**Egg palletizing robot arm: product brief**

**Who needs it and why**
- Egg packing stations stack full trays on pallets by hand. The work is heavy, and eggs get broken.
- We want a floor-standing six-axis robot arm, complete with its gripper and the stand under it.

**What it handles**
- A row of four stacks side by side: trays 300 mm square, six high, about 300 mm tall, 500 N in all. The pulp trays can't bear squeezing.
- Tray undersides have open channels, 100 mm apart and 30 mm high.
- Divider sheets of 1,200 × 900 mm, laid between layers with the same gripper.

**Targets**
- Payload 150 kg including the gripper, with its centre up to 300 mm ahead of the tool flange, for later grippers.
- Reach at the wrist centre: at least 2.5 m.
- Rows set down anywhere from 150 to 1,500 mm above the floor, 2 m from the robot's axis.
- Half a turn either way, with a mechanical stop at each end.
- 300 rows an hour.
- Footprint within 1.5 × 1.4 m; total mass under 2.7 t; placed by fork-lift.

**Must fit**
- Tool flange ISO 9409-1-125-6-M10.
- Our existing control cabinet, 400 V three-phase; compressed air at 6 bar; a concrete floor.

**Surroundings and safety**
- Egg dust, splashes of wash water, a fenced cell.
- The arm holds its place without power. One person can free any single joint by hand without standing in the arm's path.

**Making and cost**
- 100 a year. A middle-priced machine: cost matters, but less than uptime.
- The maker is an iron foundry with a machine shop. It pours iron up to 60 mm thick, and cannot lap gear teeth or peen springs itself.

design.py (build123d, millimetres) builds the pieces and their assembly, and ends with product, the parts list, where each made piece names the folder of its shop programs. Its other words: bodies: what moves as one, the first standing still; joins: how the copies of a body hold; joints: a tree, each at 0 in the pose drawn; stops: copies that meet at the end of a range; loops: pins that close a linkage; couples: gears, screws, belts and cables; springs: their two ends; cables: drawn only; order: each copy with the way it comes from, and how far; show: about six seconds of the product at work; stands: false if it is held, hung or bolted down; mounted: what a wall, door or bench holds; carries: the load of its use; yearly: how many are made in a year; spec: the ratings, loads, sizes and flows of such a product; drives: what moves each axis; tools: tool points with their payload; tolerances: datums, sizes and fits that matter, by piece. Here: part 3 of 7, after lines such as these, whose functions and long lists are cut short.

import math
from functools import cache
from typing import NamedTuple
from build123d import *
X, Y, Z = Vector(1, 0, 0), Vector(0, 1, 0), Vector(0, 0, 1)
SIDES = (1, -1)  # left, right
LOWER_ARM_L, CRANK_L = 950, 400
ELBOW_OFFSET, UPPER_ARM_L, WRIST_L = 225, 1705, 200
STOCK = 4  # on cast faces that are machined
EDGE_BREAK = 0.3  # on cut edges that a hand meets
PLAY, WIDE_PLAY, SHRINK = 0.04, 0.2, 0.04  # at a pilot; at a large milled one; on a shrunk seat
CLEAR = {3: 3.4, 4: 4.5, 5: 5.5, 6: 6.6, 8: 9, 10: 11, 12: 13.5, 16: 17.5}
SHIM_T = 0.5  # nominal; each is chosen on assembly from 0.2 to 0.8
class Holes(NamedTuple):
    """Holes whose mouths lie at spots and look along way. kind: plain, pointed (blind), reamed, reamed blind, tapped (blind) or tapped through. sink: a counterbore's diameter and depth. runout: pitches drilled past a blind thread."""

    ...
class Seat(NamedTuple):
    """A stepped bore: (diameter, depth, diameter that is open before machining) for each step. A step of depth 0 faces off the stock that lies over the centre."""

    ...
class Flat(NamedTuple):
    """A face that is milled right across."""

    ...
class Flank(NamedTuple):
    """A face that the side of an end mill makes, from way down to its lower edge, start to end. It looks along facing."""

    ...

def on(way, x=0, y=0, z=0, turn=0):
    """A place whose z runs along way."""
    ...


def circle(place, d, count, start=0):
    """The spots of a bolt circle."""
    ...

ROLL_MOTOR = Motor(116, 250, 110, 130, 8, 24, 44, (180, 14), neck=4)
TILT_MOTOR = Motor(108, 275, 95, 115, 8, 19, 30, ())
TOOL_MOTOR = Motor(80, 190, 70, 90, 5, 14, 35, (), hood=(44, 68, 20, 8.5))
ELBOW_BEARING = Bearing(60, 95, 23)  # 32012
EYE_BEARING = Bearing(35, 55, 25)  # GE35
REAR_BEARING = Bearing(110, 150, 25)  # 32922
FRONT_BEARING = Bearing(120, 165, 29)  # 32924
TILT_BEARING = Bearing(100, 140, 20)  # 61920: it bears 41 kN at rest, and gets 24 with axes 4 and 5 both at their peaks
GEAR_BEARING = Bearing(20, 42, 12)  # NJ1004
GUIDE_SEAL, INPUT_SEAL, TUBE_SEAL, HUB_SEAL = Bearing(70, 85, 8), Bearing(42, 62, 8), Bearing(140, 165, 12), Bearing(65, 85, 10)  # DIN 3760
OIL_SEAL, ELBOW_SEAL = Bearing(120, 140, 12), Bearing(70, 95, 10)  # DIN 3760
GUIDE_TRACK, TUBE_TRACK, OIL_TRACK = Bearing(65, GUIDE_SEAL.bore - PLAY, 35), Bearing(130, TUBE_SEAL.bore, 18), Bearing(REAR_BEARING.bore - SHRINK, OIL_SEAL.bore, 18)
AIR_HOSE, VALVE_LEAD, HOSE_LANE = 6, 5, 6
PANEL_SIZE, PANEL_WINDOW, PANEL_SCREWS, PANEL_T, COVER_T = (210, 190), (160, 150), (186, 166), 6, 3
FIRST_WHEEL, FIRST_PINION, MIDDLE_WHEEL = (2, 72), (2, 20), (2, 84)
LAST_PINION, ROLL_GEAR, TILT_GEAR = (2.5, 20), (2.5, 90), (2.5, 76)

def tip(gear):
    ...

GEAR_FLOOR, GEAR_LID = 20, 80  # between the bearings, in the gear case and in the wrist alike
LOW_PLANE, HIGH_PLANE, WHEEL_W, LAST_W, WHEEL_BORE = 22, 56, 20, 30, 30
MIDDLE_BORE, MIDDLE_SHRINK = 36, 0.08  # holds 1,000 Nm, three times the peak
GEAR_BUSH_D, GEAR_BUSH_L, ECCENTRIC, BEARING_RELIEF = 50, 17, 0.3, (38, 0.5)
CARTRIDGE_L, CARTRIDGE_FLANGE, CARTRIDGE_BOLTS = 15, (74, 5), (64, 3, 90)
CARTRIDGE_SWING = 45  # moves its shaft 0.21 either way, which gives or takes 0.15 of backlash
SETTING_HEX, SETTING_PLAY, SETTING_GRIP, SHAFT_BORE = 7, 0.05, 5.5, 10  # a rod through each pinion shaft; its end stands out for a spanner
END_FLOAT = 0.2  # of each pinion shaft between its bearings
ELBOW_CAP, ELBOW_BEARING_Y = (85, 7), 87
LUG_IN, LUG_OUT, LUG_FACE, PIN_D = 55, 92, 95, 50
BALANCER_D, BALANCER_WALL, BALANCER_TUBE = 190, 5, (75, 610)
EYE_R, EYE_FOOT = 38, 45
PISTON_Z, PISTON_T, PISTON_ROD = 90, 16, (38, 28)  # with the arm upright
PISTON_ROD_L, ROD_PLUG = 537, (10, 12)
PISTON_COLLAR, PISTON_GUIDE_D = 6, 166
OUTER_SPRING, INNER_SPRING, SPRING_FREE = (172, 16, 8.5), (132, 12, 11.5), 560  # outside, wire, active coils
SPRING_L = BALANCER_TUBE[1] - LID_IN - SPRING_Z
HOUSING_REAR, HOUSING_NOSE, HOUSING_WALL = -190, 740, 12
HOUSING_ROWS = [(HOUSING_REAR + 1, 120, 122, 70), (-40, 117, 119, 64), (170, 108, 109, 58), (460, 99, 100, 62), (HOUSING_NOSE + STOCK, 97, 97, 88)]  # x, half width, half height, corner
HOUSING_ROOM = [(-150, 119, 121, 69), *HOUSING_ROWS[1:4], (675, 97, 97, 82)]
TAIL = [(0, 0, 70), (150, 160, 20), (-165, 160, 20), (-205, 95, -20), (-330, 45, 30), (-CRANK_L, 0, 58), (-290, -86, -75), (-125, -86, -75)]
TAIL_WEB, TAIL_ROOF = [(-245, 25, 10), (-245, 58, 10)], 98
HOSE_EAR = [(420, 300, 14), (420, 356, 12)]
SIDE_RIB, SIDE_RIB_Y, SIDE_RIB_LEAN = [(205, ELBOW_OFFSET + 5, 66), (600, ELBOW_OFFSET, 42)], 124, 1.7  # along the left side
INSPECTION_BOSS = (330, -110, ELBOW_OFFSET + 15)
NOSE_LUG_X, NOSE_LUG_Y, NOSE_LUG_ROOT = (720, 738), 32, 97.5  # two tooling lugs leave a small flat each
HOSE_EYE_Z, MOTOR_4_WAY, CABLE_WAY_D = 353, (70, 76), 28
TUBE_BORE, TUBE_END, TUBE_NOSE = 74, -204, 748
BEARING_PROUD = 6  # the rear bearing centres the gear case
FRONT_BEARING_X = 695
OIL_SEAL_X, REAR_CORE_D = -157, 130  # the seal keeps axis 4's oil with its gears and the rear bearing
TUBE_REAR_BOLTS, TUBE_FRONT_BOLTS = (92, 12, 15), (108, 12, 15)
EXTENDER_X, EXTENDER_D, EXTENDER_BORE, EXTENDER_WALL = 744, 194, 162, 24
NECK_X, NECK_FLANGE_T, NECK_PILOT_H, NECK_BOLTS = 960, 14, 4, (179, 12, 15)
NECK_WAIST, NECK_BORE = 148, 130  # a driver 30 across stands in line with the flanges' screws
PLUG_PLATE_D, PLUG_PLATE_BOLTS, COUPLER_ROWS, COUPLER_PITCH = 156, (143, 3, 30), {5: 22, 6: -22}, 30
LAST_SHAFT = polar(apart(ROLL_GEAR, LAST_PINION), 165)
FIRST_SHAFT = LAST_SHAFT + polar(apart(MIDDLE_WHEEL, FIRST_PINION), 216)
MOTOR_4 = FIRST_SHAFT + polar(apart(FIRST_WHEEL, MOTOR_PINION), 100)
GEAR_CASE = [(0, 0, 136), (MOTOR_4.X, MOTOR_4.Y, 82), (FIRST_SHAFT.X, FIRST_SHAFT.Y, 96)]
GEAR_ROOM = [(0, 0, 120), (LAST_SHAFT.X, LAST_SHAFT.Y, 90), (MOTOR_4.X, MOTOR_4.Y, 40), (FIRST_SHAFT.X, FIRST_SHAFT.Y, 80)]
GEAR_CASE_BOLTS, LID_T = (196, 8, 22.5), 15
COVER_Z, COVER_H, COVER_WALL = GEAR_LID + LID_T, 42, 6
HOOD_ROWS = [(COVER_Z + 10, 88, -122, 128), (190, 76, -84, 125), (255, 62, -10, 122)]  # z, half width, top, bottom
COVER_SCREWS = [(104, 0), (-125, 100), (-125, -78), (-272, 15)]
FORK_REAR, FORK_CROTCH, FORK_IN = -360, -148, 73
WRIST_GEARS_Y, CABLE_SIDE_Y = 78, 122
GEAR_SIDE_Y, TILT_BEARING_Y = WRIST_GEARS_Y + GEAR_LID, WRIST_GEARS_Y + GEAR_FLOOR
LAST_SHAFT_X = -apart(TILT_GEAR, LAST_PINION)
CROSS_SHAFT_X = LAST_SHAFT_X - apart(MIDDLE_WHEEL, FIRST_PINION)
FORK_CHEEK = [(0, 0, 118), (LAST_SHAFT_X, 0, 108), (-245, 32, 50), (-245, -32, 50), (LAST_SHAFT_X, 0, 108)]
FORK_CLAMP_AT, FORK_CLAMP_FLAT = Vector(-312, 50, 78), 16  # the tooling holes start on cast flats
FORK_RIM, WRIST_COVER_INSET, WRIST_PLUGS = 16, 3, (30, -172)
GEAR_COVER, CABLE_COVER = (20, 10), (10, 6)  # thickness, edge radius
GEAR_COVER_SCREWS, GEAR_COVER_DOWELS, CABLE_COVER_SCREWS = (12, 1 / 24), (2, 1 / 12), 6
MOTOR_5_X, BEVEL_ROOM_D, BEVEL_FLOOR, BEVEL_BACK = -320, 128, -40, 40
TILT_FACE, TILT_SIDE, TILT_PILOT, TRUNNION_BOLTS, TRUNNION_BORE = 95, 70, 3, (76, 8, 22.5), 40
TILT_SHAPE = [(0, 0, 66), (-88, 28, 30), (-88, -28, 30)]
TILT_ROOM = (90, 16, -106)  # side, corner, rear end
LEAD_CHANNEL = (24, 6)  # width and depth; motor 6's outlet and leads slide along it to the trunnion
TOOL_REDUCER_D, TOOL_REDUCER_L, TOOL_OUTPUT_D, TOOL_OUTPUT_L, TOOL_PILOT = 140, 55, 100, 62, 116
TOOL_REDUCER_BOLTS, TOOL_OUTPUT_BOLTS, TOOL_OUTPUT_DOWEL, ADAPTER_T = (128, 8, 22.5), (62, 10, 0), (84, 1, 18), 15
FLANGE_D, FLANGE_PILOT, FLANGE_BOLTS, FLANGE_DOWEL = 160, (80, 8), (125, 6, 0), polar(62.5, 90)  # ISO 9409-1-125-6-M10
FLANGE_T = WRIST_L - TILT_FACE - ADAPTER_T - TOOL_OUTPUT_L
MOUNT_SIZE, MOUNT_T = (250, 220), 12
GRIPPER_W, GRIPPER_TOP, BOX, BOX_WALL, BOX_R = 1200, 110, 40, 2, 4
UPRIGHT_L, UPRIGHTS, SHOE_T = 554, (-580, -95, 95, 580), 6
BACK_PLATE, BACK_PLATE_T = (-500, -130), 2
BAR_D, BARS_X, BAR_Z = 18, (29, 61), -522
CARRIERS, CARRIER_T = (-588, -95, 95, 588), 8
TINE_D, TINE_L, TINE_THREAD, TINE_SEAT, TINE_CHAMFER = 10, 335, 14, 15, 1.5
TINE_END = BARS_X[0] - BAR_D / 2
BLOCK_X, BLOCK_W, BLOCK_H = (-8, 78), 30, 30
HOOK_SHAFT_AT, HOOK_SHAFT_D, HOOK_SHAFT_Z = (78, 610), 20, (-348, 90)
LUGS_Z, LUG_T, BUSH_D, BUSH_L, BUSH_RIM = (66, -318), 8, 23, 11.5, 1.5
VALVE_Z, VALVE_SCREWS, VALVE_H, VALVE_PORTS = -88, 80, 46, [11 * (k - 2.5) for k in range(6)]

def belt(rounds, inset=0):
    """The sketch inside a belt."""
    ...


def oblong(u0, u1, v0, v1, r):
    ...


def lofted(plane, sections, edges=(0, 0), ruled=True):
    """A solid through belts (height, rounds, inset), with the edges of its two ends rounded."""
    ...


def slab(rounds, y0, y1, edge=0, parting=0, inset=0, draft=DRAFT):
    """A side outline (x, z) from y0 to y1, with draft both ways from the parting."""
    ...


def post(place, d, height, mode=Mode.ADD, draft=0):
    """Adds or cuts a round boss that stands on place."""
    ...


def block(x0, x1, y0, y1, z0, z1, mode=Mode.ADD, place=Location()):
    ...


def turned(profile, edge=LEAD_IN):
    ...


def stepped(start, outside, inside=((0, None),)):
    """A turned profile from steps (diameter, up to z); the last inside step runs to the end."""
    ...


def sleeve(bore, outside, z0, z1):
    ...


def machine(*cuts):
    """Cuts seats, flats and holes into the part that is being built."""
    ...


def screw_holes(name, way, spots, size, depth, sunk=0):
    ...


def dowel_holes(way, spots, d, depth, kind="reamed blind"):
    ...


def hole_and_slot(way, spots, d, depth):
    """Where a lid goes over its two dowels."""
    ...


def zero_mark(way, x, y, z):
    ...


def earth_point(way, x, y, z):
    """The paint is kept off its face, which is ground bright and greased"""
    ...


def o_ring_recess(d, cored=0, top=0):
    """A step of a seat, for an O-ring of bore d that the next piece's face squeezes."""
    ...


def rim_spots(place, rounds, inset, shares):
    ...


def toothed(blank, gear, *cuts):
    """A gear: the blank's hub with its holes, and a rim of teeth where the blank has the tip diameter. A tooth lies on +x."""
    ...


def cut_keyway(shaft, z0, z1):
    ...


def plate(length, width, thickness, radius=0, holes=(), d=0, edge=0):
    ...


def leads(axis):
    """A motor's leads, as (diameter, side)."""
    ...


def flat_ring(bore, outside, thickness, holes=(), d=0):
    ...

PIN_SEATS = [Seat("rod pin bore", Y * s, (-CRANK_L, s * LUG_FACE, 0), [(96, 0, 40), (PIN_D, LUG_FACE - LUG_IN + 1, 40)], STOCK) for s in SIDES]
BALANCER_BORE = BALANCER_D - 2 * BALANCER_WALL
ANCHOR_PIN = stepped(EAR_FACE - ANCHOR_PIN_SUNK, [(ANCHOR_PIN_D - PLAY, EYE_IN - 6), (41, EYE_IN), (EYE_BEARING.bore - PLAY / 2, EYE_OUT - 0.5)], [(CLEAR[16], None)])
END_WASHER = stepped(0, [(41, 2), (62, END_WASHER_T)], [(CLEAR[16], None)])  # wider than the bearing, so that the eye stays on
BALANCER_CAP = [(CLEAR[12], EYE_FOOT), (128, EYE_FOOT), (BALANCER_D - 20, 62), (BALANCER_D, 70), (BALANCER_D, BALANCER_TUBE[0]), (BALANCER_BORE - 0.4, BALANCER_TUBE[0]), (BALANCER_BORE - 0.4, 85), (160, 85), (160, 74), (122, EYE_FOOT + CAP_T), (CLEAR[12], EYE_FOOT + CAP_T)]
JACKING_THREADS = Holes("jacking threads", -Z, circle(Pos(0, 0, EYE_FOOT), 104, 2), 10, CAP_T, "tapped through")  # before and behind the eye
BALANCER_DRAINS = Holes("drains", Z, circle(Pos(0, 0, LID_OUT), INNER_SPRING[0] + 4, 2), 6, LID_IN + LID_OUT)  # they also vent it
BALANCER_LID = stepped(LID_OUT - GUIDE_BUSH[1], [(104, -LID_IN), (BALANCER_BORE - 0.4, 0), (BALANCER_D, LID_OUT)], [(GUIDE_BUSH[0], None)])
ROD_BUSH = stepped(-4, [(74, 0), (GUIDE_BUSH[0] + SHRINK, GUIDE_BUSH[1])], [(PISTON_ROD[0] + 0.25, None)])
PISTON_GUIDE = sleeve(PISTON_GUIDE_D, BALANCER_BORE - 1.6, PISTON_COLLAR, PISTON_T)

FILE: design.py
PISTON = stepped(0, [(BALANCER_BORE - 3, PISTON_COLLAR), (PISTON_GUIDE_D - WIDE_PLAY, PISTON_T), (104, PISTON_T + 12)], [(PISTON_ROD[1], 8), (PISTON_ROD[0] + 0.1, None)])
PISTON_PLUG = stepped(-ROD_PLUG[1], [(PISTON_ROD[1] - 0.3, 0), (PISTON_ROD[0] - 1, ROD_PLUG[0])], [(CLEAR[12], None)])
EYE_SHAPE = [(0, 0, EYE_R), (16, EYE_FOOT - 4, 4), (-16, EYE_FOOT - 4, 4)]
EYE_CUTS = [
    Seat("bearing seat", Y, (0, EYE_BEARING.width / 2, 0), [(EYE_BEARING.seat, EYE_BEARING.width + 0.5, 50)]),
    Holes("foot thread", Z, [(0, 0, EYE_FOOT)], 12, EYE_FOOT - EYE_BEARING.outside / 2 + 1, "tapped through"),
]


def make_anchor_pin():
    return turned(ANCHOR_PIN)


def make_end_washer():
    return turned(END_WASHER)


@cache
def make_balancer_eye():
    with BuildPart() as part:
        extrude(Plane.XZ * belt(EYE_SHAPE), EYE_BEARING.width / 2, both=True)
        machine(*EYE_CUTS)
    return part.part


@cache
def make_balancer_cap():
    """Two screws in its jacking threads hold the piston off while the balancer is hung on or taken off; in service two short ones shut the holes."""
    with BuildPart() as part:
        add(turned(BALANCER_CAP))
        machine(JACKING_THREADS)
    return part.part


def make_balancer_tube():
    return turned(sleeve(BALANCER_BORE, BALANCER_D, *BALANCER_TUBE), 0)


def make_balancer_lid():
    with BuildPart() as part:
        add(turned(BALANCER_LID))
        machine(BALANCER_DRAINS)
    return part.part


def make_rod_bush():
    return turned(ROD_BUSH)


def make_piston():
    return turned(PISTON)


def make_piston_guide():
    """Slides in the greased tube; the outer spring holds it on the piston."""
    return turned(PISTON_GUIDE)


def make_piston_rod():
    return turned(sleeve(PISTON_ROD[1], PISTON_ROD[0], 0, PISTON_ROD_L), 0)


def make_piston_plug():
    return turned(PISTON_PLUG)


def make_outer_spring():
    return turned(sleeve(OUTER_SPRING[0] - 2 * OUTER_SPRING[1], OUTER_SPRING[0], 0, SPRING_L), 0)


def make_inner_spring():
    return turned(sleeve(INNER_SPRING[0] - 2 * INNER_SPRING[1], INNER_SPRING[0], 0, SPRING_L), 0)


# ================================================================ upper arm

GEAR_CASE_THREADS = Holes("gear case threads", -X, circle(on(-X, HOUSING_REAR, 0, ELBOW_OFFSET), *GEAR_CASE_BOLTS), 8, 20, "tapped")
HOSE_EYES = Holes("hose eyes", X, [(HOSE_EAR[0][0] + 13, HOSE_LANE * s, HOSE_EYE_Z) for s in SIDES], 9, 27)
TAIL_HOLES = [Holes("tooling holes", Y * s, [(x, s * LUG_OUT, z) for x, z in ((-320, 5), (-120, 60), (25, 80))], 9, LUG_OUT - LUG_IN) for s in SIDES]
TAIL_CLIP_THREAD = Holes("harness clip thread", -Y, [(-170, -LUG_OUT, 45)], 8, LUG_OUT - LUG_IN, "tapped through")
HOUSING_EARTH = earth_point(-Z, -90, 0, TAIL_ROOF)
CABLE_WAYS = [Holes("cable way", Y * s, [(MOTOR_4_WAY[0], s * LUG_OUT, MOTOR_4_WAY[1])], CABLE_WAY_D, LUG_OUT - LUG_IN) for s in SIDES]
HOUSING_MARKS = [zero_mark(-Y, 0, -LUG_OUT, 82), zero_mark(Y, HOUSING_NOSE - 8, EXTENDER_D / 2, ELBOW_OFFSET)]
INSPECTION_THREAD = Holes("inspection plug", -Y, [INSPECTION_BOSS], 12, 21, "tapped through")
HOUSING_CUTS = [
    Seat("front bearing and seal seat", X, (HOUSING_NOSE, 0, ELBOW_OFFSET), [(210, 0, 150), (FRONT_BEARING.seat, HOUSING_NOSE - FRONT_BEARING_X, 150)], STOCK),
    Seat("gear case face, bearing and seal seat", -X, (HOUSING_REAR, 0, ELBOW_OFFSET), [(236, 0, REAR_CORE_D), (REAR_BEARING.seat, REAR_BEARING.width - BEARING_PROUD, REAR_CORE_D), (OIL_SEAL.outside, OIL_SEAL_X - HOUSING_REAR, REAR_CORE_D)], STOCK),
    GEAR_CASE_THREADS,
    *[Seat("elbow bearing seat", Y * s, (0, s * LUG_FACE, 0), [(128, 0, 76), (ELBOW_BEARING.seat, LUG_FACE - ELBOW_BEARING_Y + ELBOW_BEARING.width, 76), (ELBOW_CAP[0], LUG_FACE - LUG_IN + 1, 76)], STOCK) for s in SIDES],
    *PIN_SEATS,
    *[Flank("tail end", Y * s, *(Vector(-CRANK_L - 36, s * (LUG_IN - 1), z) for z in (-46, 46)), -X, LUG_FACE - LUG_IN, 18) for s in SIDES],
    *[Flank("lug root", X, *(Vector(NOSE_LUG_X[0] - 1, s * (NOSE_LUG_Y + 12), ELBOW_OFFSET + up * NOSE_LUG_ROOT) for s in SIDES), Z * up, 20) for up in SIDES],
    *CABLE_WAYS,
    TAIL_CLIP_THREAD,
    Holes("way for the clip's key", Y, [(x, -y, z) for x, y, z in TAIL_CLIP_THREAD.spots], 9, LUG_OUT - LUG_IN),
]


def barrel(rows, inset=0):
    """The upper arm's body: a rounded square, ridged at the parting, that turns round toward the nose."""
    sections = []
    for x, half_width, half_height, r in rows:
        u, v = half_width - r, half_height - r
        ridge = 0.04 * u
        rounds = [(u, ridge - v), (u, v - ridge), (0, v), (-u, v - ridge), (-u, ridge - v), (0, -v)]
        sections.append((x, [(y, ELBOW_OFFSET + z, r) for y, z in rounds], inset))
    return lofted(Plane.YZ, sections, ruled=False)


def nose_lug(side, reach):
    return slab(oblong(*NOSE_LUG_X, *sorted(ELBOW_OFFSET + side * z for z in (NOSE_LUG_ROOT - HOUSING_WALL, reach)), 3), -NOSE_LUG_Y, NOSE_LUG_Y)


@cache
def housing_outside():
    with BuildPart() as part:
        add(barrel(HOUSING_ROWS))
        post(on(X, HOUSING_REAR - STOCK, 0, ELBOW_OFFSET), 228, 10)
        add(slab(TAIL, -LUG_OUT, LUG_OUT, 8))
        add(slab(HOSE_EAR, -16, 16, 5))
        add([nose_lug(s, NOSE_LUG_ROOT + 2 * STOCK) for s in SIDES])
        add(Rot(0, 0, -SIDE_RIB_LEAN) * lofted(Plane.XZ, [(40 - SIDE_RIB_Y, SIDE_RIB, -12), (-SIDE_RIB_Y, SIDE_RIB, 0)], (0, 6)))
        post(on(-Y, *INSPECTION_BOSS) * Pos(0, 0, -16), 30, 16, draft=0.3)
        for s in SIDES:
            post(on(Y * s, 0, s * (LUG_FACE + STOCK - 10)), 118, 10, draft=0.1)
            post(on(Y * s, -CRANK_L, s * (LUG_FACE + STOCK - 10)), 86, 10, draft=0.1)
    return part.part


@cache
def housing_room():
    with BuildPart() as part:
        add(barrel(HOUSING_ROOM, HOUSING_WALL))
        add(on(X, z=ELBOW_OFFSET) * turned(stepped(HOUSING_REAR - 10, [(REAR_CORE_D, 0), (150, HOUSING_NOSE + 10)]), 0))
    return part.part


@cache
def housing_casting():
    with BuildPart() as part:
        add(housing_outside())
        add(housing_room(), mode=Mode.SUBTRACT)
        block(-500, 200, -LUG_IN, LUG_IN, -100, TAIL_ROOF, Mode.SUBTRACT)
        add(slab(TAIL_WEB, -LUG_IN, LUG_IN, draft=0))
        post(on(Y, 0, -110), 76, 220, Mode.SUBTRACT)
        post(on(Y, -CRANK_L, -110), 40, 220, Mode.SUBTRACT)
    return part.part


def make_upper_arm_housing():
    with BuildPart() as part:
        add(housing_casting())
        machine(HOSE_EYES, *TAIL_HOLES, *HOUSING_CUTS, *HOUSING_MARKS, HOUSING_EARTH, INSPECTION_THREAD)
    return part.part


OIL_TRACK_X, TUBE_TRACK_X = OIL_SEAL_X + 4.5, FRONT_BEARING_X + FRONT_BEARING.width + 0.5 + TUBE_TRACK.width  # the shoulders that the rings lie against
ARM_TUBE = stepped(TUBE_END, [(REAR_BEARING.journal, OIL_TRACK_X), (114, FRONT_BEARING_X - 5), (FRONT_BEARING.journal, FRONT_BEARING_X + FRONT_BEARING.width), (TUBE_TRACK.journal + SHRINK, TUBE_TRACK_X), (TUBE_SEAL.bore - PLAY, TUBE_NOSE)], [(TUBE_BORE, None)])
TUBE_REAR_THREADS = Holes("gear threads", -Z, circle(Pos(0, 0, TUBE_END), *TUBE_REAR_BOLTS), 8, 19, "tapped")
TUBE_FRONT_THREADS = Holes("extender threads", Z, circle(Pos(0, 0, TUBE_NOSE), *TUBE_FRONT_BOLTS), 12, 23, "tapped")
TUBE_DOWELS = [dowel_holes(way, [(bolts[0] / 2, 0, z)], 6, 10) for way, bolts, z in ((-Z, TUBE_REAR_BOLTS, TUBE_END), (Z, TUBE_FRONT_BOLTS, TUBE_NOSE))]


def make_arm_tube():
    with BuildPart() as part:
        add(turned(ARM_TUBE))
        machine(TUBE_REAR_THREADS, TUBE_FRONT_THREADS, *TUBE_DOWELS)
    return part.part


EXTENDER = stepped(EXTENDER_X, [(EXTENDER_D, NECK_X)], [(TUBE_SEAL.bore, TUBE_NOSE), (TUBE_BORE + 6, EXTENDER_X + EXTENDER_WALL), (EXTENDER_BORE, None)])
EXTENDER_HOLES = screw_holes("tube screws", -Z, circle(Pos(0, 0, TUBE_NOSE), *TUBE_FRONT_BOLTS), 12, EXTENDER_X + EXTENDER_WALL - TUBE_NOSE)
EXTENDER_THREADS = Holes("neck threads", Z, circle(Pos(0, 0, NECK_X), *NECK_BOLTS), 8, 19, "tapped")
EXTENDER_DOWELS = [dowel_holes(-Z, TUBE_DOWELS[1].spots, 6, 7), dowel_holes(Z, [(NECK_BOLTS[0] / 2, 0, NECK_X)], 6, 10)]
EXTENDER_MARK = zero_mark(X, EXTENDER_D / 2, 0, EXTENDER_X + 8)


def make_arm_extender():
    with BuildPart() as part:
        add(turned(EXTENDER))
        machine(EXTENDER_HOLES, EXTENDER_THREADS, *EXTENDER_DOWELS, EXTENDER_MARK)
    return part.part


NECK_END = UPPER_ARM_L + FORK_REAR
WRIST_NECK = stepped(NECK_X - NECK_PILOT_H, [(EXTENDER_BORE - PLAY, NECK_X), (EXTENDER_D, NECK_X + NECK_FLANGE_T), (NECK_WAIST, NECK_END - NECK_FLANGE_T), (EXTENDER_D, NECK_END), (EXTENDER_BORE - PLAY, NECK_END + NECK_PILOT_H)], [(NECK_BORE, None)])
NECK_HOLES = [screw_holes("flange screws", way, circle(Pos(0, 0, z), *NECK_BOLTS), 8, NECK_FLANGE_T) for way, z in ((-Z, NECK_X), (Z, NECK_END))]
NECK_DOWELS = [dowel_holes(way, [(NECK_BOLTS[0] / 2, 0, z)], 6, 7) for way, z in ((-Z, NECK_X), (Z, NECK_END))]
PLUG_PLATE = Pos(0, 0, NECK_X - NECK_PILOT_H - COVER_T)
PLUG_PLATE_THREADS = Holes("plug plate threads", -Z, circle(PLUG_PLATE * Pos(0, 0, COVER_T), *PLUG_PLATE_BOLTS), 4, 9, "tapped")
COUPLER_THREADS = Holes("coupler threads", -Z, [(x, side * COUPLER_PITCH, 0) for axis, x in COUPLER_ROWS.items() for _, side in leads(axis)], 14, COVER_T, "tapped through")


def make_wrist_neck():
    """The tube round motor 5."""
    with BuildPart() as part:
        add(turned(WRIST_NECK))
        machine(*NECK_HOLES, *NECK_DOWELS, PLUG_PLATE_THREADS)
    return part.part


def make_wrist_plug_plate():
    """Closes the wrist's rear end; here the leads of motors 5 and 6 are plugged to the harness."""
    with BuildPart() as part:
        post(Pos(), PLUG_PLATE_D, COVER_T)
        with Locations(*circle(Pos(), *PLUG_PLATE_BOLTS)):
            Hole(CLEAR[4] / 2)
        machine(COUPLER_THREADS)
    return part.part


def bush_seat(way, centre, depth):
    return Seat("bush seat", way, centre, [(GEAR_BUSH_D, depth, 0)])


def cartridge_cuts(way, centres, thickness):
    """Right through a lid, whose outside looks along way; the centres lie on its inside. The threads come last."""
    faces, sunk = [on(way, *centre + way * CARTRIDGE_L) for centre in centres], thickness - CARTRIDGE_L
    recess = [(CARTRIDGE_FLANGE[0] + 2, sunk, 0)] * (sunk > 0) + [o_ring_recess(GEAR_BUSH_D, top=sunk)]
    return [
        *[bush_seat(-way, centre, CARTRIDGE_L - 1) for centre in centres],
        *[Seat("cartridge face", way, centre + way * thickness, recess) for centre in centres],
        Holes("cartridge threads", way, [spot for face in faces for spot in circle(face, *CARTRIDGE_BOLTS)], 4, 9, "tapped"),
    ]


def case_rim(z, shares=tuple(k / 12 for k in range(12))):
    return rim_spots(Pos(0, 0, z), GEAR_CASE, 8, shares)


DOWEL_SHARES = (1 / 24, 13 / 24)
LID_THREADS = Holes("lid threads", Z, case_rim(GEAR_LID), 6, 14, "tapped")
MOTOR_4_THREADS = Holes("motor threads", -Z, circle(Pos(MOTOR_4), ROLL_MOTOR.circle, 4, 45), 8, 22, "tapped")
CASE_OIL_THREADS = Holes("oil plugs", -Z, [(-165, -68, 5), (-135, 98, 5)], 12, GEAR_FLOOR - 6, "tapped through")
GEAR_CASE_CUTS = [
    Flat("front face", -Z, (-90, 8, 0), 460, 300),
    Flat("lid face", Z, (-90, 8, GEAR_LID), 460, 300),
    Seat("motor pilot", -Z, MOTOR_4, [o_ring_recess(ROLL_MOTOR.pilot), (ROLL_MOTOR.pilot, 4, 0), (54, GEAR_FLOOR, 0)]),
    MOTOR_4_THREADS,
    Seat("bearing pilot", -Z, (0, 0, 0), [(REAR_BEARING.outside + WIDE_PLAY / 2, GEAR_FLOOR, 140)]),
    *[bush_seat(Z, shaft + (0, ECCENTRIC, GEAR_FLOOR - 1), GEAR_BUSH_L - 1) for shaft in (FIRST_SHAFT, LAST_SHAFT)],
    screw_holes("housing screws", Z, circle(Pos(0, 0, GEAR_FLOOR - 1), *GEAR_CASE_BOLTS), 8, GEAR_FLOOR - 1, 11),
    LID_THREADS,
    Holes("dowels", Z, case_rim(GEAR_LID, DOWEL_SHARES), 6, 10, "reamed"),
]


@cache
def gear_case_outside():
    with BuildPart() as part:
        add(lofted(Plane.XY, [(-STOCK, GEAR_CASE, 2), (GEAR_LID + STOCK, GEAR_CASE, 0)], (8, 0)))
        for x, y, z in CASE_OIL_THREADS.spots:
            post(Pos(x, y, -STOCK), 28, z + STOCK, Mode.SUBTRACT, 0.2)
    return part.part


@cache
def gear_case_casting():
    with BuildPart() as part:
        add(gear_case_outside())
        add(lofted(Plane.XY, [(GEAR_FLOOR - 1, GEAR_ROOM, 2), (GEAR_LID + STOCK, GEAR_ROOM, 0)], (3, 0)), mode=Mode.SUBTRACT)
        post(on(-Z, z=GEAR_FLOOR), 140, 22, Mode.SUBTRACT, 0.04)
        post(Pos(MOTOR_4_THREADS.spots[0]), 18, 32, draft=0.04)
    return part.part


def make_gear_case():
    with BuildPart() as part:
        add(gear_case_casting())
        machine(*GEAR_CASE_CUTS, CASE_OIL_THREADS)
    return part.part


COVER_THREADS = Holes("cover threads", Z, [(x, y, COVER_Z) for x, y in COVER_SCREWS], 6, 10.5, "tapped")
LID_CARTRIDGE_CUTS = cartridge_cuts(Z, [shaft + (0, ECCENTRIC, GEAR_LID) for shaft in (FIRST_SHAFT, LAST_SHAFT)], LID_T)
GEAR_LID_CUTS = [
    *LID_CARTRIDGE_CUTS,
    *hole_and_slot(-Z, case_rim(GEAR_LID, DOWEL_SHARES), 6, 8),
    Seat("seal seat", Z, (0, 0, COVER_Z), [(HUB_SEAL.outside, HUB_SEAL.width, 0), (72, LID_T + 0.5, 0)]),
    screw_holes("rim screws", Z, case_rim(COVER_Z), 6, LID_T, 7),
    COVER_THREADS,
]


def make_gear_lid():
    with BuildPart() as part:
        extrude(Pos(0, 0, GEAR_LID) * belt(GEAR_CASE), LID_T)
        machine(*GEAR_LID_CUTS)
    return part.part


REAR_COVER_CUTS = [Flat("rim", -Z, (-90, 8, COVER_Z), 460, 300), screw_holes("screw holes", Z, [(x, y, COVER_Z + COVER_H) for x, y in COVER_SCREWS], 6, COVER_H, 6)]


@cache
def rear_cover_body(wall):
    hood = [(z - wall * (k == len(HOOD_ROWS) - 1), oblong(-half, half, top, bottom, half - 12), wall) for k, (z, half, top, bottom) in enumerate(HOOD_ROWS)]
    with BuildPart() as part:
        add(lofted(Plane.XY, [(COVER_Z - STOCK, GEAR_CASE, wall), (COVER_Z + COVER_H - wall, GEAR_CASE, wall + 2)], (0, 22 - wall)))
        add(lofted(Plane.XY, hood, (0, 22 - wall), ruled=False))
        fillet(part.edges(Select.NEW), 16 + wall)
    return part.part


@cache
def rear_cover_room():
    with BuildPart() as part:
        add(rear_cover_body(COVER_WALL))
        for x, y in COVER_SCREWS:
            post(on(-Z, x, y, COVER_Z + COVER_H), 17, COVER_H + STOCK, Mode.SUBTRACT, 0.03)
    return part.part


@cache
def rear_cover_casting():
    with BuildPart() as part:
        add(rear_cover_body(0))
        add(rear_cover_room(), mode=Mode.SUBTRACT)
        add(on(Y, 0, 100, COVER_Z + 20) * plate(70, 100, 50, 12), mode=Mode.SUBTRACT)  # the harness comes in from below
    return part.part


def make_rear_cover():
    with BuildPart() as part:
        add(rear_cover_casting())
        machine(*REAR_COVER_CUTS)
    return part.part


# ================================================================ gears of axes 4 and 5

JOURNAL_D, COLLAR_D, WHEEL_SEAT, MIDDLE_SEAT = GEAR_BEARING.journal, 25, WHEEL_BORE + SHRINK, MIDDLE_BORE + MIDDLE_SHRINK
LOW_TEETH, HIGH_TEETH = (LOW_PLANE - 1, LOW_PLANE + LAST_W + 1), (HIGH_PLANE - 1, HIGH_PLANE + WHEEL_W + 1)
LOW_COLLAR = GEAR_FLOOR + END_FLOAT
LID_JOURNAL = [(COLLAR_D, GEAR_LID), (JOURNAL_D, GEAR_LID + GEAR_BEARING.width)]
FIRST_PINION_END = [(34, HIGH_TEETH[0]), (tip(FIRST_PINION), HIGH_TEETH[1]), *LID_JOURNAL]
HOLLOW = [(SHAFT_BORE, None)]
FIRST_SHAFT_BLANK = stepped(LOW_COLLAR - GEAR_BEARING.width, [(JOURNAL_D, LOW_COLLAR), (COLLAR_D, LOW_PLANE), (WHEEL_SEAT, LOW_PLANE + WHEEL_W), *FIRST_PINION_END], HOLLOW)
LAST_SHAFT_BLANK = stepped(LOW_COLLAR - GEAR_BEARING.width, [(JOURNAL_D, LOW_COLLAR), (COLLAR_D, LOW_TEETH[0]), (tip(LAST_PINION), LOW_TEETH[1]), (42, HIGH_PLANE), (MIDDLE_SEAT, HIGH_PLANE + WHEEL_W), *LID_JOURNAL], HOLLOW)

CROSS_FLOOR, CROSS_SHOULDER = BEVEL_FLOOR - WRIST_GEARS_Y, BEVEL_BACK + SHIM_T - WRIST_GEARS_Y
CROSS_SHAFT_BLANK = stepped(CROSS_FLOOR + END_FLOAT - GEAR_BEARING.width, [(JOURNAL_D, CROSS_FLOOR + END_FLOAT), (COLLAR_D, CROSS_SHOULDER - 26), (WHEEL_SEAT, CROSS_SHOULDER), *FIRST_PINION_END], HOLLOW)
FIRST_WHEEL_BLANK = sleeve(WHEEL_BORE, tip(FIRST_WHEEL), 0, WHEEL_W)
MIDDLE_WHEEL_BLANK = sleeve(MIDDLE_BORE, tip(MIDDLE_WHEEL), 0, WHEEL_W)
LAST_TEETH = (LOW_PLANE, LOW_PLANE + LAST_W)
ROLL_GEAR_SEAT, ROLL_GEAR_HUB = HOUSING_REAR - TUBE_END, 122
ROLL_GEAR_BLANK = stepped(BEARING_PROUD + SHIM_T, [(ROLL_GEAR_HUB, LAST_TEETH[0]), (tip(ROLL_GEAR), LAST_TEETH[1]), (HUB_SEAL.bore, COVER_Z + 2)], [(REAR_BEARING.journal + PLAY, ROLL_GEAR_SEAT), (54, None)])
ROLL_GEAR_HOLES = screw_holes("screw holes", Z, circle(Pos(0, 0, LAST_TEETH[1]), *TUBE_REAR_BOLTS), 8, LAST_TEETH[1] - ROLL_GEAR_SEAT, 14)
ROLL_GEAR_DOWEL = dowel_holes(-Z, [(TUBE_REAR_BOLTS[0] / 2, 0, ROLL_GEAR_SEAT)], 6, 7, "pointed")
TRUNNION_FOOT = TILT_SIDE - TILT_PILOT - WRIST_GEARS_Y
TILT_GEAR_BLANK = stepped(TRUNNION_FOOT, [(TILT_BEARING.journal, GEAR_FLOOR), (107, LAST_TEETH[0]), (tip(TILT_GEAR), LAST_TEETH[1])])
TILT_GEAR_HOLES = screw_holes("screw holes", Z, circle(Pos(0, 0, LAST_TEETH[1]), *TRUNNION_BOLTS), 10, LAST_TEETH[1] - TRUNNION_FOOT, 11)
TILT_GEAR_DOWELS = dowel_holes(-Z, circle(Pos(0, 0, TRUNNION_FOOT), TRUNNION_BOLTS[0], 2), 10, 13, "pointed")
TRUNNION = stepped(TRUNNION_FOOT + SHIM_T, [(TILT_BEARING.journal, GEAR_FLOOR), (107, GEAR_FLOOR + 4)], [(TRUNNION_BORE, None)])
TRUNNION_HOLES = screw_holes("screw holes", Z, circle(Pos(0, 0, GEAR_FLOOR + 4), *TRUNNION_BOLTS), 10, GEAR_FLOOR + 4 - TRUNNION_FOOT, 11)
CARTRIDGE_H = CARTRIDGE_L + CARTRIDGE_FLANGE[1]
GEAR_BUSH = stepped(0, [(GEAR_BUSH_D - PLAY, GEAR_BUSH_L)])
CARTRIDGE = stepped(0, [(GEAR_BUSH_D - PLAY, CARTRIDGE_L), (CARTRIDGE_FLANGE[0], CARTRIDGE_H)])
GEAR_BUSH_SEAT, CARTRIDGE_SEAT = (Seat("bearing seat", -Z, (0, -ECCENTRIC, 0), [(GEAR_BEARING.seat, depth, 0), (BEARING_RELIEF[0], depth + BEARING_RELIEF[1], 0)]) for depth in (GEAR_BEARING.width, GEAR_BEARING.width + SHIM_T))
GEAR_BUSH_MARK, CARTRIDGE_MARK = (Holes("mark of the thick side", way, [(0, 22.5, z)], 2, 1, "pointed") for way, z in ((-Z, 0), (Z, CARTRIDGE_H)))
CARTRIDGE_SLOTS = [Edge.make_circle(CARTRIDGE_BOLTS[0] / 2, Plane(Z * CARTRIDGE_H, x_dir=spot), -CARTRIDGE_SWING, CARTRIDGE_SWING) for spot in circle(Pos(), *CARTRIDGE_BOLTS)]
SETTING_ROD, CROSS_SETTING_ROD = ((floor - GEAR_BUSH_L + 0.5, GEAR_LID + CARTRIDGE_H + SETTING_GRIP) for floor in (GEAR_FLOOR, CROSS_FLOOR))


def cut_rod_socket(seat, end):
    """A hexagon through the floor of a bearing's seat, with a lead-in."""
    floor = seat.steps[-1][1]
    with Locations(on(-Z, z=floor)):
        CounterSinkHole(SETTING_HEX / 2, SHAFT_BORE / 2, end - floor, 90)
    hexagon(SETTING_HEX + SETTING_PLAY, floor, end, Mode.SUBTRACT)


@cache
def make_eccentric_bush():
    """Holds a pinion shaft's inner bearing. It goes in oiled, with its mark where the cartridge's will be, and the setting rod turns and holds it."""
    with BuildPart() as part:
        add(turned(GEAR_BUSH))
        machine(GEAR_BUSH_SEAT, GEAR_BUSH_MARK)
        cut_rod_socket(GEAR_BUSH_SEAT, GEAR_BUSH_L)
    return part.part


@cache
def make_eccentric_cartridge():
    """With the lid on, it is turned from outside until the pinion has 0.05 of backlash, the last shaft's first, and is clamped by three screws."""
    with BuildPart() as part:
        add(turned(CARTRIDGE))
        machine(CARTRIDGE_SEAT, CARTRIDGE_MARK)
        cut_rod_socket(CARTRIDGE_SEAT, CARTRIDGE_H)
        with BuildSketch(Plane.XY.offset(CARTRIDGE_L)):
            for arc in CARTRIDGE_SLOTS:
                SlotArc(Pos(0, 0, -CARTRIDGE_H) * arc, CLEAR[4])
        extrude(amount=CARTRIDGE_FLANGE[1], dir=Z, mode=Mode.SUBTRACT)
    return part.part


def make_setting_rod(ends):
    """Bonded into a cartridge, which that also seals, it keeps the bush at the shaft's far end turned alike."""
    with BuildPart() as part:
        hexagon(SETTING_HEX, *ends)
    return part.part


def make_gear_shim():
    """Sets a pinion shaft's end float."""
    return flat_ring(34, GEAR_BEARING.outside - 0.4, SHIM_T)


def make_bevel_pinion_shim():
    """Sets the bevel pinion's mounting distance; its notch passes the key."""
    with BuildPart() as part:
        add(flat_ring(TILT_MOTOR.shaft + 0.3, 30, SHIM_T))
        cut_keyway(TILT_MOTOR.shaft, 0, SHIM_T)
    return part.part


def make_first_shaft():
    return toothed(FIRST_SHAFT_BLANK, FIRST_PINION)


@cache
def make_last_shaft():
    return toothed(LAST_SHAFT_BLANK, LAST_PINION)


def make_cross_shaft():
    return toothed(CROSS_SHAFT_BLANK, FIRST_PINION)


def make_first_wheel():
    return toothed(FIRST_WHEEL_BLANK, FIRST_WHEEL)


@cache
def make_middle_wheel():
    return toothed(MIDDLE_WHEEL_BLANK, MIDDLE_WHEEL)


def make_roll_gear():
    """Screwed to the arm tube, it also holds the tube's bearings together; the harness runs through its hub."""
    return toothed(ROLL_GEAR_BLANK, ROLL_GEAR, ROLL_GEAR_HOLES, ROLL_GEAR_DOWEL)


def make_tube_shim():
    """Sets the preload of the arm tube's bearings."""
    return flat_ring(REAR_BEARING.bore + 0.3, ROLL_GEAR_HUB, SHIM_T)


def make_tilt_gear():
    return toothed(TILT_GEAR_BLANK, TILT_GEAR, TILT_GEAR_HOLES, TILT_GEAR_DOWELS)


def make_tilt_shim():
    """Under the cable trunnion; chosen so that the tilt bearings' outer rings just touch their shoulders."""
    return flat_ring(TRUNNION_BORE + 2, TILT_BEARING.bore - 0.4, SHIM_T, circle(Pos(), *TRUNNION_BOLTS), CLEAR[10])


def make_cable_trunnion():
    with BuildPart() as part:
        add(turned(TRUNNION))
        machine(TRUNNION_HOLES)
    return part.part


# ================================================================ wrist


def fork_rim(y, count, first=0):
    """Even spots round a cheek's rim; first is a share of the way round, from the middle of its rear end."""
    rear = belt(FORK_CHEEK, 10).outer_wire().param_at_point((FORK_CHEEK[2][0] - FORK_CHEEK[2][2] + 10, 0, 0))
    return rim_spots(on(-Y, y=y), FORK_CHEEK, 10, [(rear + first + k / count) % 1 for k in range(count)])


GEAR_COVER_THREADS = Holes("cover threads", Y, fork_rim(GEAR_SIDE_Y, *GEAR_COVER_SCREWS), 5, 13, "tapped")
CABLE_COVER_THREADS = Holes("cover threads", -Y, fork_rim(-CABLE_SIDE_Y, CABLE_COVER_SCREWS), 5, 13, "tapped")
FORK_THREADS = Holes("neck threads", -X, circle(on(X, FORK_REAR), *NECK_BOLTS), 8, 19, "tapped")
MOTOR_5_THREADS = Holes("motor threads", -X, circle(on(X, MOTOR_5_X), TILT_MOTOR.circle, 4, 45), 8, 15, "tapped")
MOTOR_5_DEPTH = MOTOR_5_X - FORK_REAR
FORK_DOWEL = dowel_holes(-X, [(FORK_REAR, NECK_BOLTS[0] / 2, 0)], 6, 10)
FORK_CLIP_THREAD = Holes("harness clip thread", -Y, [(-175, 1 - TILT_BEARING_Y, -18)], 8, 14, "tapped")
FORK_MARK, FORK_CORE_D = zero_mark(Z, 0, -FORK_IN - 8, 116.3), 122
FORK_CUTS = [
    Seat("neck pilot and motor seat", -X, (FORK_REAR, 0, 0), [(204, 0, 130), (EXTENDER_BORE + WIDE_PLAY / 2, NECK_PILOT_H + 1, 130), (140, MOTOR_5_DEPTH - STOCK, 130), (140, MOTOR_5_DEPTH, 0), o_ring_recess(TILT_MOTOR.pilot, top=MOTOR_5_DEPTH), (TILT_MOTOR.pilot, MOTOR_5_DEPTH + 4, 0), (42, 80, 0)], STOCK),
    FORK_THREADS,
    MOTOR_5_THREADS,
    Flat("gear cover face", Y, (-88, GEAR_SIDE_Y, 0), 420, 240),
    Flat("cable cover face", -Y, (-88, -CABLE_SIDE_Y, 0), 420, 240),
    *[Seat("tilt bearing seat", Y * s, (0, s * (TILT_BEARING_Y - 1), 0), [(TILT_BEARING.sliding_seat, TILT_BEARING.width - 1, FORK_CORE_D), (FORK_CORE_D + 2 * STOCK, TILT_BEARING_Y - FORK_IN, FORK_CORE_D)]) for s in SIDES],
    bush_seat(Y, (LAST_SHAFT_X, TILT_BEARING_Y - 1, -ECCENTRIC), GEAR_BUSH_L - 1),
    bush_seat(Y, (CROSS_SHAFT_X, BEVEL_FLOOR, -ECCENTRIC), GEAR_BUSH_L),
    FORK_DOWEL,
    FORK_CLIP_THREAD,
    *[Flank("nose", Y * s, *(Vector(100, s * (FORK_IN - 1), z) for z in (-61, 61)), X, rim - FORK_IN + 2, 14.5) for s, rim in ((1, GEAR_SIDE_Y), (-1, CABLE_SIDE_Y))],
    GEAR_COVER_THREADS,
    CABLE_COVER_THREADS,
    Holes("dowels", Y, fork_rim(GEAR_SIDE_Y, *GEAR_COVER_DOWELS), 6, 10, "reamed"),
]
FORK_CLAMP_HOLES = [Holes("tooling holes", Y * s, [(FORK_CLAMP_AT.X, s * FORK_CLAMP_AT.Y, up * FORK_CLAMP_AT.Z) for up in SIDES], 9, FORK_CLAMP_AT.Y + 1) for s in SIDES]
CABLE_DUCT = ((MOTOR_5_X - 14, -58, 0), (-235, -107, 0), 24)  # from, to, diameter; motor 6's plugs, 15 across, pass it one by one


@cache
def fork_outside():
    with BuildPart() as part:
        add(slab(FORK_CHEEK, -CABLE_SIDE_Y - STOCK, GEAR_SIDE_Y + STOCK))
        add(on(X) * turned([(0, FORK_REAR - STOCK), (EXTENDER_D + 2, FORK_REAR - STOCK), (EXTENDER_D + 2, -299), (168, -255), (150, -200), (0, -200)], 0))
        for s, rim in ((1, GEAR_SIDE_Y), (-1, CABLE_SIDE_Y)):
            add(lofted(Plane.XZ, [(-s * (TILT_BEARING_Y - 1), FORK_CHEEK, FORK_RIM + 2), (-s * (rim + STOCK), FORK_CHEEK, FORK_RIM)], (3, 0)), mode=Mode.SUBTRACT)
        for holes in FORK_CLAMP_HOLES:
            for spot in holes.spots:
                post(on(-holes.way, *spot) * Pos(0, 0, -30), FORK_CLAMP_FLAT, 30, Mode.SUBTRACT, 0.1)
    return part.part


@cache
def fork_room():
    start, end = Vector(CABLE_DUCT[0]), Vector(CABLE_DUCT[1])
    with BuildPart() as part:
        post(on(Y, CROSS_SHAFT_X + 2, BEVEL_FLOOR), BEVEL_ROOM_D, GEAR_SIDE_Y + 10 - BEVEL_FLOOR)
        post(on(-X, MOTOR_5_X - STOCK), 130, MOTOR_5_DEPTH + 10)
        post(Location(Plane(start, z_dir=end - start)), CABLE_DUCT[2], (end - start).length)
    return part.part


@cache
def fork_casting():
    with BuildPart() as part:
        add(fork_outside())
        add(fork_room(), mode=Mode.SUBTRACT)
        extrude(belt(oblong(FORK_CROTCH, 200, -FORK_IN, FORK_IN, 12)), 150, both=True, mode=Mode.SUBTRACT)
        post(on(Y, y=-100), FORK_CORE_D, 200, Mode.SUBTRACT)
    return part.part


def make_wrist_fork():
    with BuildPart() as part:
        add(fork_casting())
        machine(*FORK_CLAMP_HOLES, *FORK_CUTS, FORK_MARK)
    return part.part


GEAR_COVER_Y, CABLE_COVER_Y = GEAR_SIDE_Y + GEAR_COVER[0], CABLE_SIDE_Y + CABLE_COVER[0]
WRIST_OIL_THREAD = Holes("grease plugs", Y, [(x, GEAR_COVER_Y, 0) for x in WRIST_PLUGS], 12, GEAR_COVER[0], "tapped through")
CABLE_COVER_PLUG = Holes("inspection plug", -Y, [(WRIST_PLUGS[0], -CABLE_COVER_Y, 0)], 12, CABLE_COVER[0], "tapped through")
COVER_CARTRIDGE_CUTS = cartridge_cuts(Y, [Vector(x, GEAR_SIDE_Y, -ECCENTRIC) for x in (LAST_SHAFT_X, CROSS_SHAFT_X)], GEAR_COVER[0])
GEAR_COVER_CUTS = [
    *COVER_CARTRIDGE_CUTS,
    *hole_and_slot(-Y, fork_rim(GEAR_SIDE_Y, *GEAR_COVER_DOWELS), 6, 8),
    Holes("rim screws", Y, fork_rim(GEAR_COVER_Y, *GEAR_COVER_SCREWS), CLEAR[5], GEAR_COVER[0], sink=(10, 10)),
]
CABLE_COVER_CUTS = [Holes("rim screws", -Y, fork_rim(-CABLE_COVER_Y, CABLE_COVER_SCREWS), CLEAR[5], CABLE_COVER[0], sink=(10, 5))]


def make_wrist_gear_cover():
    with BuildPart() as part:
        extrude(on(-Y, y=GEAR_COVER_Y) * belt(FORK_CHEEK, WRIST_COVER_INSET), GEAR_COVER[0])
        fillet(part.faces().sort_by(Axis.Y)[-1].edges(), GEAR_COVER[1])
        machine(*GEAR_COVER_CUTS, WRIST_OIL_THREAD)
    return part.part


def make_wrist_cable_cover():
    with BuildPart() as part:
        extrude(on(-Y, y=-CABLE_SIDE_Y) * belt(FORK_CHEEK, WRIST_COVER_INSET), CABLE_COVER[0])
        fillet(part.faces().sort_by(Axis.Y)[0].edges(), CABLE_COVER[1])
        machine(*CABLE_COVER_CUTS, CABLE_COVER_PLUG)
    return part.part


TRUNNION_THREADS = {s: Holes("trunnion threads", Y * s, circle(on(Y * s, y=s * (TILT_SIDE - TILT_PILOT)), *TRUNNION_BOLTS), 10, TILT_SIDE - TILT_PILOT - TILT_ROOM[0] / 2 + 5, "tapped through") for s in SIDES}
TOOL_REDUCER_THREADS = Holes("reducer threads", X, circle(on(X, TILT_FACE), *TOOL_REDUCER_BOLTS), 6, 14, "tapped")
# This pair of dowels alone bears axis 5's peak torque, at 220 MPa of shear.
TILT_DOWELS = dowel_holes(Y, circle(on(Y, y=TILT_SIDE - TILT_PILOT), TRUNNION_BOLTS[0], 2), 10, 12)
# Pilots centre the adapter and reducer 6, and one diamond pin clocks them. Their eight screws, at 14 kN each, hold 1,070 Nm against a peak of 700.
TOOL_REDUCER_DOWEL = dowel_holes(X, circle(on(X, TILT_FACE), TOOL_REDUCER_BOLTS[0], 1), 6, 10)
TILT_MARK = zero_mark(Z, 0, -44, 65)
TILT_CUTS = [
    Seat("adapter pilot", X, (TILT_FACE, 0, 0), [(150, 0, TILT_ROOM[0]), (TOOL_PILOT + WIDE_PLAY / 2, 4, TILT_ROOM[0])], STOCK),
    TOOL_REDUCER_THREADS,
    *[Seat("trunnion seat", Y * s, (0, s * TILT_SIDE, 0), [(120, 0, 0), (TILT_BEARING.journal + WIDE_PLAY / 2, TILT_PILOT, 0)], STOCK) for s in SIDES],
    *TRUNNION_THREADS.values(),
    TILT_DOWELS,
    TOOL_REDUCER_DOWEL,
]


@cache
def tilt_outside():
    with BuildPart() as part:
        add(slab(TILT_SHAPE, 6 - TILT_SIDE, TILT_SIDE - 6, 14))
        add(on(X) * turned([(0, 0), (120, 0), (TOOL_REDUCER_D, 50), (TOOL_REDUCER_D, TILT_FACE + STOCK), (0, TILT_FACE + STOCK)], 0))
        for s in SIDES:
            post(on(Y * s, y=s * (TILT_SIDE + STOCK - 24)), 112, 24, draft=0.04)
    return part.part


@cache
def tilt_room():
    with BuildPart() as part:
        add(on(X, TILT_ROOM[2]) * plate(TILT_ROOM[0], TILT_ROOM[0], TILT_FACE + 10 - TILT_ROOM[2], TILT_ROOM[1]))
        add(on(X, y=-TILT_ROOM[0] / 2) * plate(2 * LEAD_CHANNEL[1], LEAD_CHANNEL[0], TILT_FACE + 10, 3))
        post(on(-Y), TRUNNION_BORE, TILT_SIDE + 10)
    return part.part


@cache
def tilt_casting():
    with BuildPart() as part:
        add(tilt_outside())
        add(tilt_room(), mode=Mode.SUBTRACT)
    return part.part


def make_tilt_housing():
    with BuildPart() as part:
        add(tilt_casting())
        machine(*TILT_CUTS, TILT_MARK)
    return part.part


ADAPTER_SPIGOT = 3
MOTOR_ADAPTER = stepped(-ADAPTER_SPIGOT, [(TOOL_PILOT - PLAY, 0), (TOOL_REDUCER_D, ADAPTER_T)], [(TOOL_MOTOR.pilot, 1), (30, ADAPTER_T - 3), (TOOL_PILOT, None)])
MOTOR_6_THREADS = Holes("motor threads", -Z, circle(Pos(0, 0, -ADAPTER_SPIGOT), TOOL_MOTOR.circle, 4, 45), 5, ADAPTER_T, "tapped through")
ADAPTER_HOLES = screw_holes("reducer screws", -Z, circle(Pos(), *TOOL_REDUCER_BOLTS), 6, ADAPTER_T)
ADAPTER_DOWEL = dowel_holes(-Z, circle(Pos(), TOOL_REDUCER_BOLTS[0], 1), 6, ADAPTER_T + 1)
ADAPTER_MARK = zero_mark(Y, 0, TOOL_REDUCER_D / 2, ADAPTER_T / 2)


def make_motor_adapter():
    with BuildPart() as part:
        add(turned(MOTOR_ADAPTER))
        machine(MOTOR_6_THREADS, ADAPTER_HOLES, ADAPTER_DOWEL, ADAPTER_MARK)
    return part.part


TOOL_FLANGE = stepped(-FLANGE_T - 3, [(124, -22), (FLANGE_D, 0)], [(TOOL_OUTPUT_D, -FLANGE_T), (24, -FLANGE_PILOT[1]), (FLANGE_PILOT[0], None)])
TOOL_THREADS = Holes("tool threads", Z, circle(Pos(), *FLANGE_BOLTS), 10, 15, "tapped")
OUTPUT_DOWEL = dowel_holes(-Z, circle(Pos(0, 0, -FLANGE_T), *TOOL_OUTPUT_DOWEL), 6, 10)
FLANGE_MARK = zero_mark(Y, 0, FLANGE_D / 2, -15)
TOOL_FLANGE_CUTS = [
    TOOL_THREADS,
    Holes("tool dowel", Z, [FLANGE_DOWEL], 10, 12, "reamed"),
    screw_holes("reducer screws", Z, circle(Pos(0, 0, -FLANGE_PILOT[1]), *TOOL_OUTPUT_BOLTS), 8, FLANGE_T - FLANGE_PILOT[1], 9),
]


def make_tool_flange():
    with BuildPart() as part:
        add(turned(TOOL_FLANGE))
        machine(*TOOL_FLANGE_CUTS, OUTPUT_DOWEL, FLANGE_MARK)
    return part.part


# ================================================================ gripper

CENTRING_RING = stepped(-FLANGE_PILOT[1], [(FLANGE_PILOT[0] - PLAY, 0), (59.7, MOUNT_T - 2)], [(40, None)])
VALVE_THREADS = Holes("valve threads", Z, circle(Pos(0, VALVE_Z, MOUNT_T), VALVE_SCREWS, 2), 4, MOUNT_T, "tapped through")
MOUNT_DOWEL = Holes("dowel", Z, [FLANGE_DOWEL + Z * MOUNT_T], 10, MOUNT_T, "reamed")
UPRIGHT_FOOT = GRIPPER_TOP - BOX - UPRIGHT_L
RAIL_VENTS = Holes("vents of the uprights", Y, [(0, BOX / 2, GRIPPER_W / 2 + y) for y in UPRIGHTS], 4, BOX_WALL)


def make_centring_ring():
    """Welded into the mounting plate from the side away from the flange."""
    return turned(CENTRING_RING)


def make_mounting_plate():
    with BuildPart() as part:
        add(plate(*MOUNT_SIZE, MOUNT_T, 10, circle(Pos(), *FLANGE_BOLTS), CLEAR[10]))
        Hole(30)
        machine(VALVE_THREADS, MOUNT_DOWEL)
    return part.part


def box_tube(length):
    with BuildPart() as part:
        with BuildSketch():
            RectangleRounded(BOX, BOX, BOX_R)
            RectangleRounded(BOX - 2 * BOX_WALL, BOX - 2 * BOX_WALL, BOX_R - BOX_WALL, mode=Mode.SUBTRACT)
        extrude(amount=length)
    return part.part


def make_top_rail():
    with BuildPart() as part:
        add(box_tube(GRIPPER_W))
        machine(RAIL_VENTS)
    return part.part


def make_upright():
    return box_tube(UPRIGHT_L)


def make_upright_shoe():
    """Welded on all round, it shuts an upright's foot and carries a bar carrier along its whole length."""
    with BuildPart() as part:
        extrude(belt(oblong(MOUNT_T, BLOCK_X[1] + 2, -BOX / 2, BOX / 2, BOX_R)), SHOE_T)
    return part.part


def make_back_plate():
    return plate(GRIPPER_W, BACK_PLATE[1] - BACK_PLATE[0], BACK_PLATE_T, 5, edge=EDGE_BREAK)


def make_bar_carrier():
    with BuildPart() as part:
        with BuildSketch():
            add(belt(oblong(MOUNT_T, BLOCK_X[1] + 2, -18, UPRIGHT_FOOT - SHOE_T - BAR_Z, 4)))
            with Locations(*[(x, 0) for x in BARS_X]):
                Circle(BAR_D / 2 + 0.1, mode=Mode.SUBTRACT)
        extrude(amount=CARRIER_T)
    return part.part


def make_tine_bar():
    return turned(stepped(0, [(BAR_D, GRIPPER_W)]), 0)


BLOCK_CUTS = [
    Holes("bar holes", Y, [(x, BLOCK_W / 2, 0) for x in BARS_X], BAR_D + 0.1, BLOCK_W),
    Holes("tine seat", -X, [(BLOCK_X[0], 0, 0)], TINE_D + 0.1, TINE_SEAT),
    Holes("tine thread", -X, [(BLOCK_X[0] + TINE_SEAT, 0, 0)], TINE_D, TINE_END - BLOCK_X[0] - TINE_SEAT + 2, "tapped through"),
    Holes("set screw thread", X, [(BLOCK_X[1], 0, 0)], 6, BLOCK_X[1] - BARS_X[1] - BAR_D / 2 + 1, "tapped through"),
]


@cache
def make_tine_block():
    """The tine's plain shank bears in the seat, and its end is tightened against the first bar."""
    with BuildPart() as part:
        block(*BLOCK_X, -BLOCK_W / 2, BLOCK_W / 2, -BLOCK_H / 2, BLOCK_H / 2)
        machine(*BLOCK_CUTS)
    return part.part


@cache
def make_tine():
    return turned(stepped(0, [(TINE_D, TINE_L)]), TINE_CHAMFER)


LUG_BORE = Holes("bush seat", Z, [(0, 0, LUG_T)], BUSH_D, LUG_T, "reamed")
LUG_ROOT = (MOUNT_T + BOX - HOOK_SHAFT_AT[0], UPRIGHTS[-1] - HOOK_SHAFT_AT[1])


@cache
def make_shaft_lug():
    x, y = LUG_ROOT
    with BuildPart() as part:
        extrude(belt([(0, 0, 20), (x + 3, y + 15, 3), (x + 3, y - 15, 3)]), LUG_T)
        machine(LUG_BORE)
    return part.part
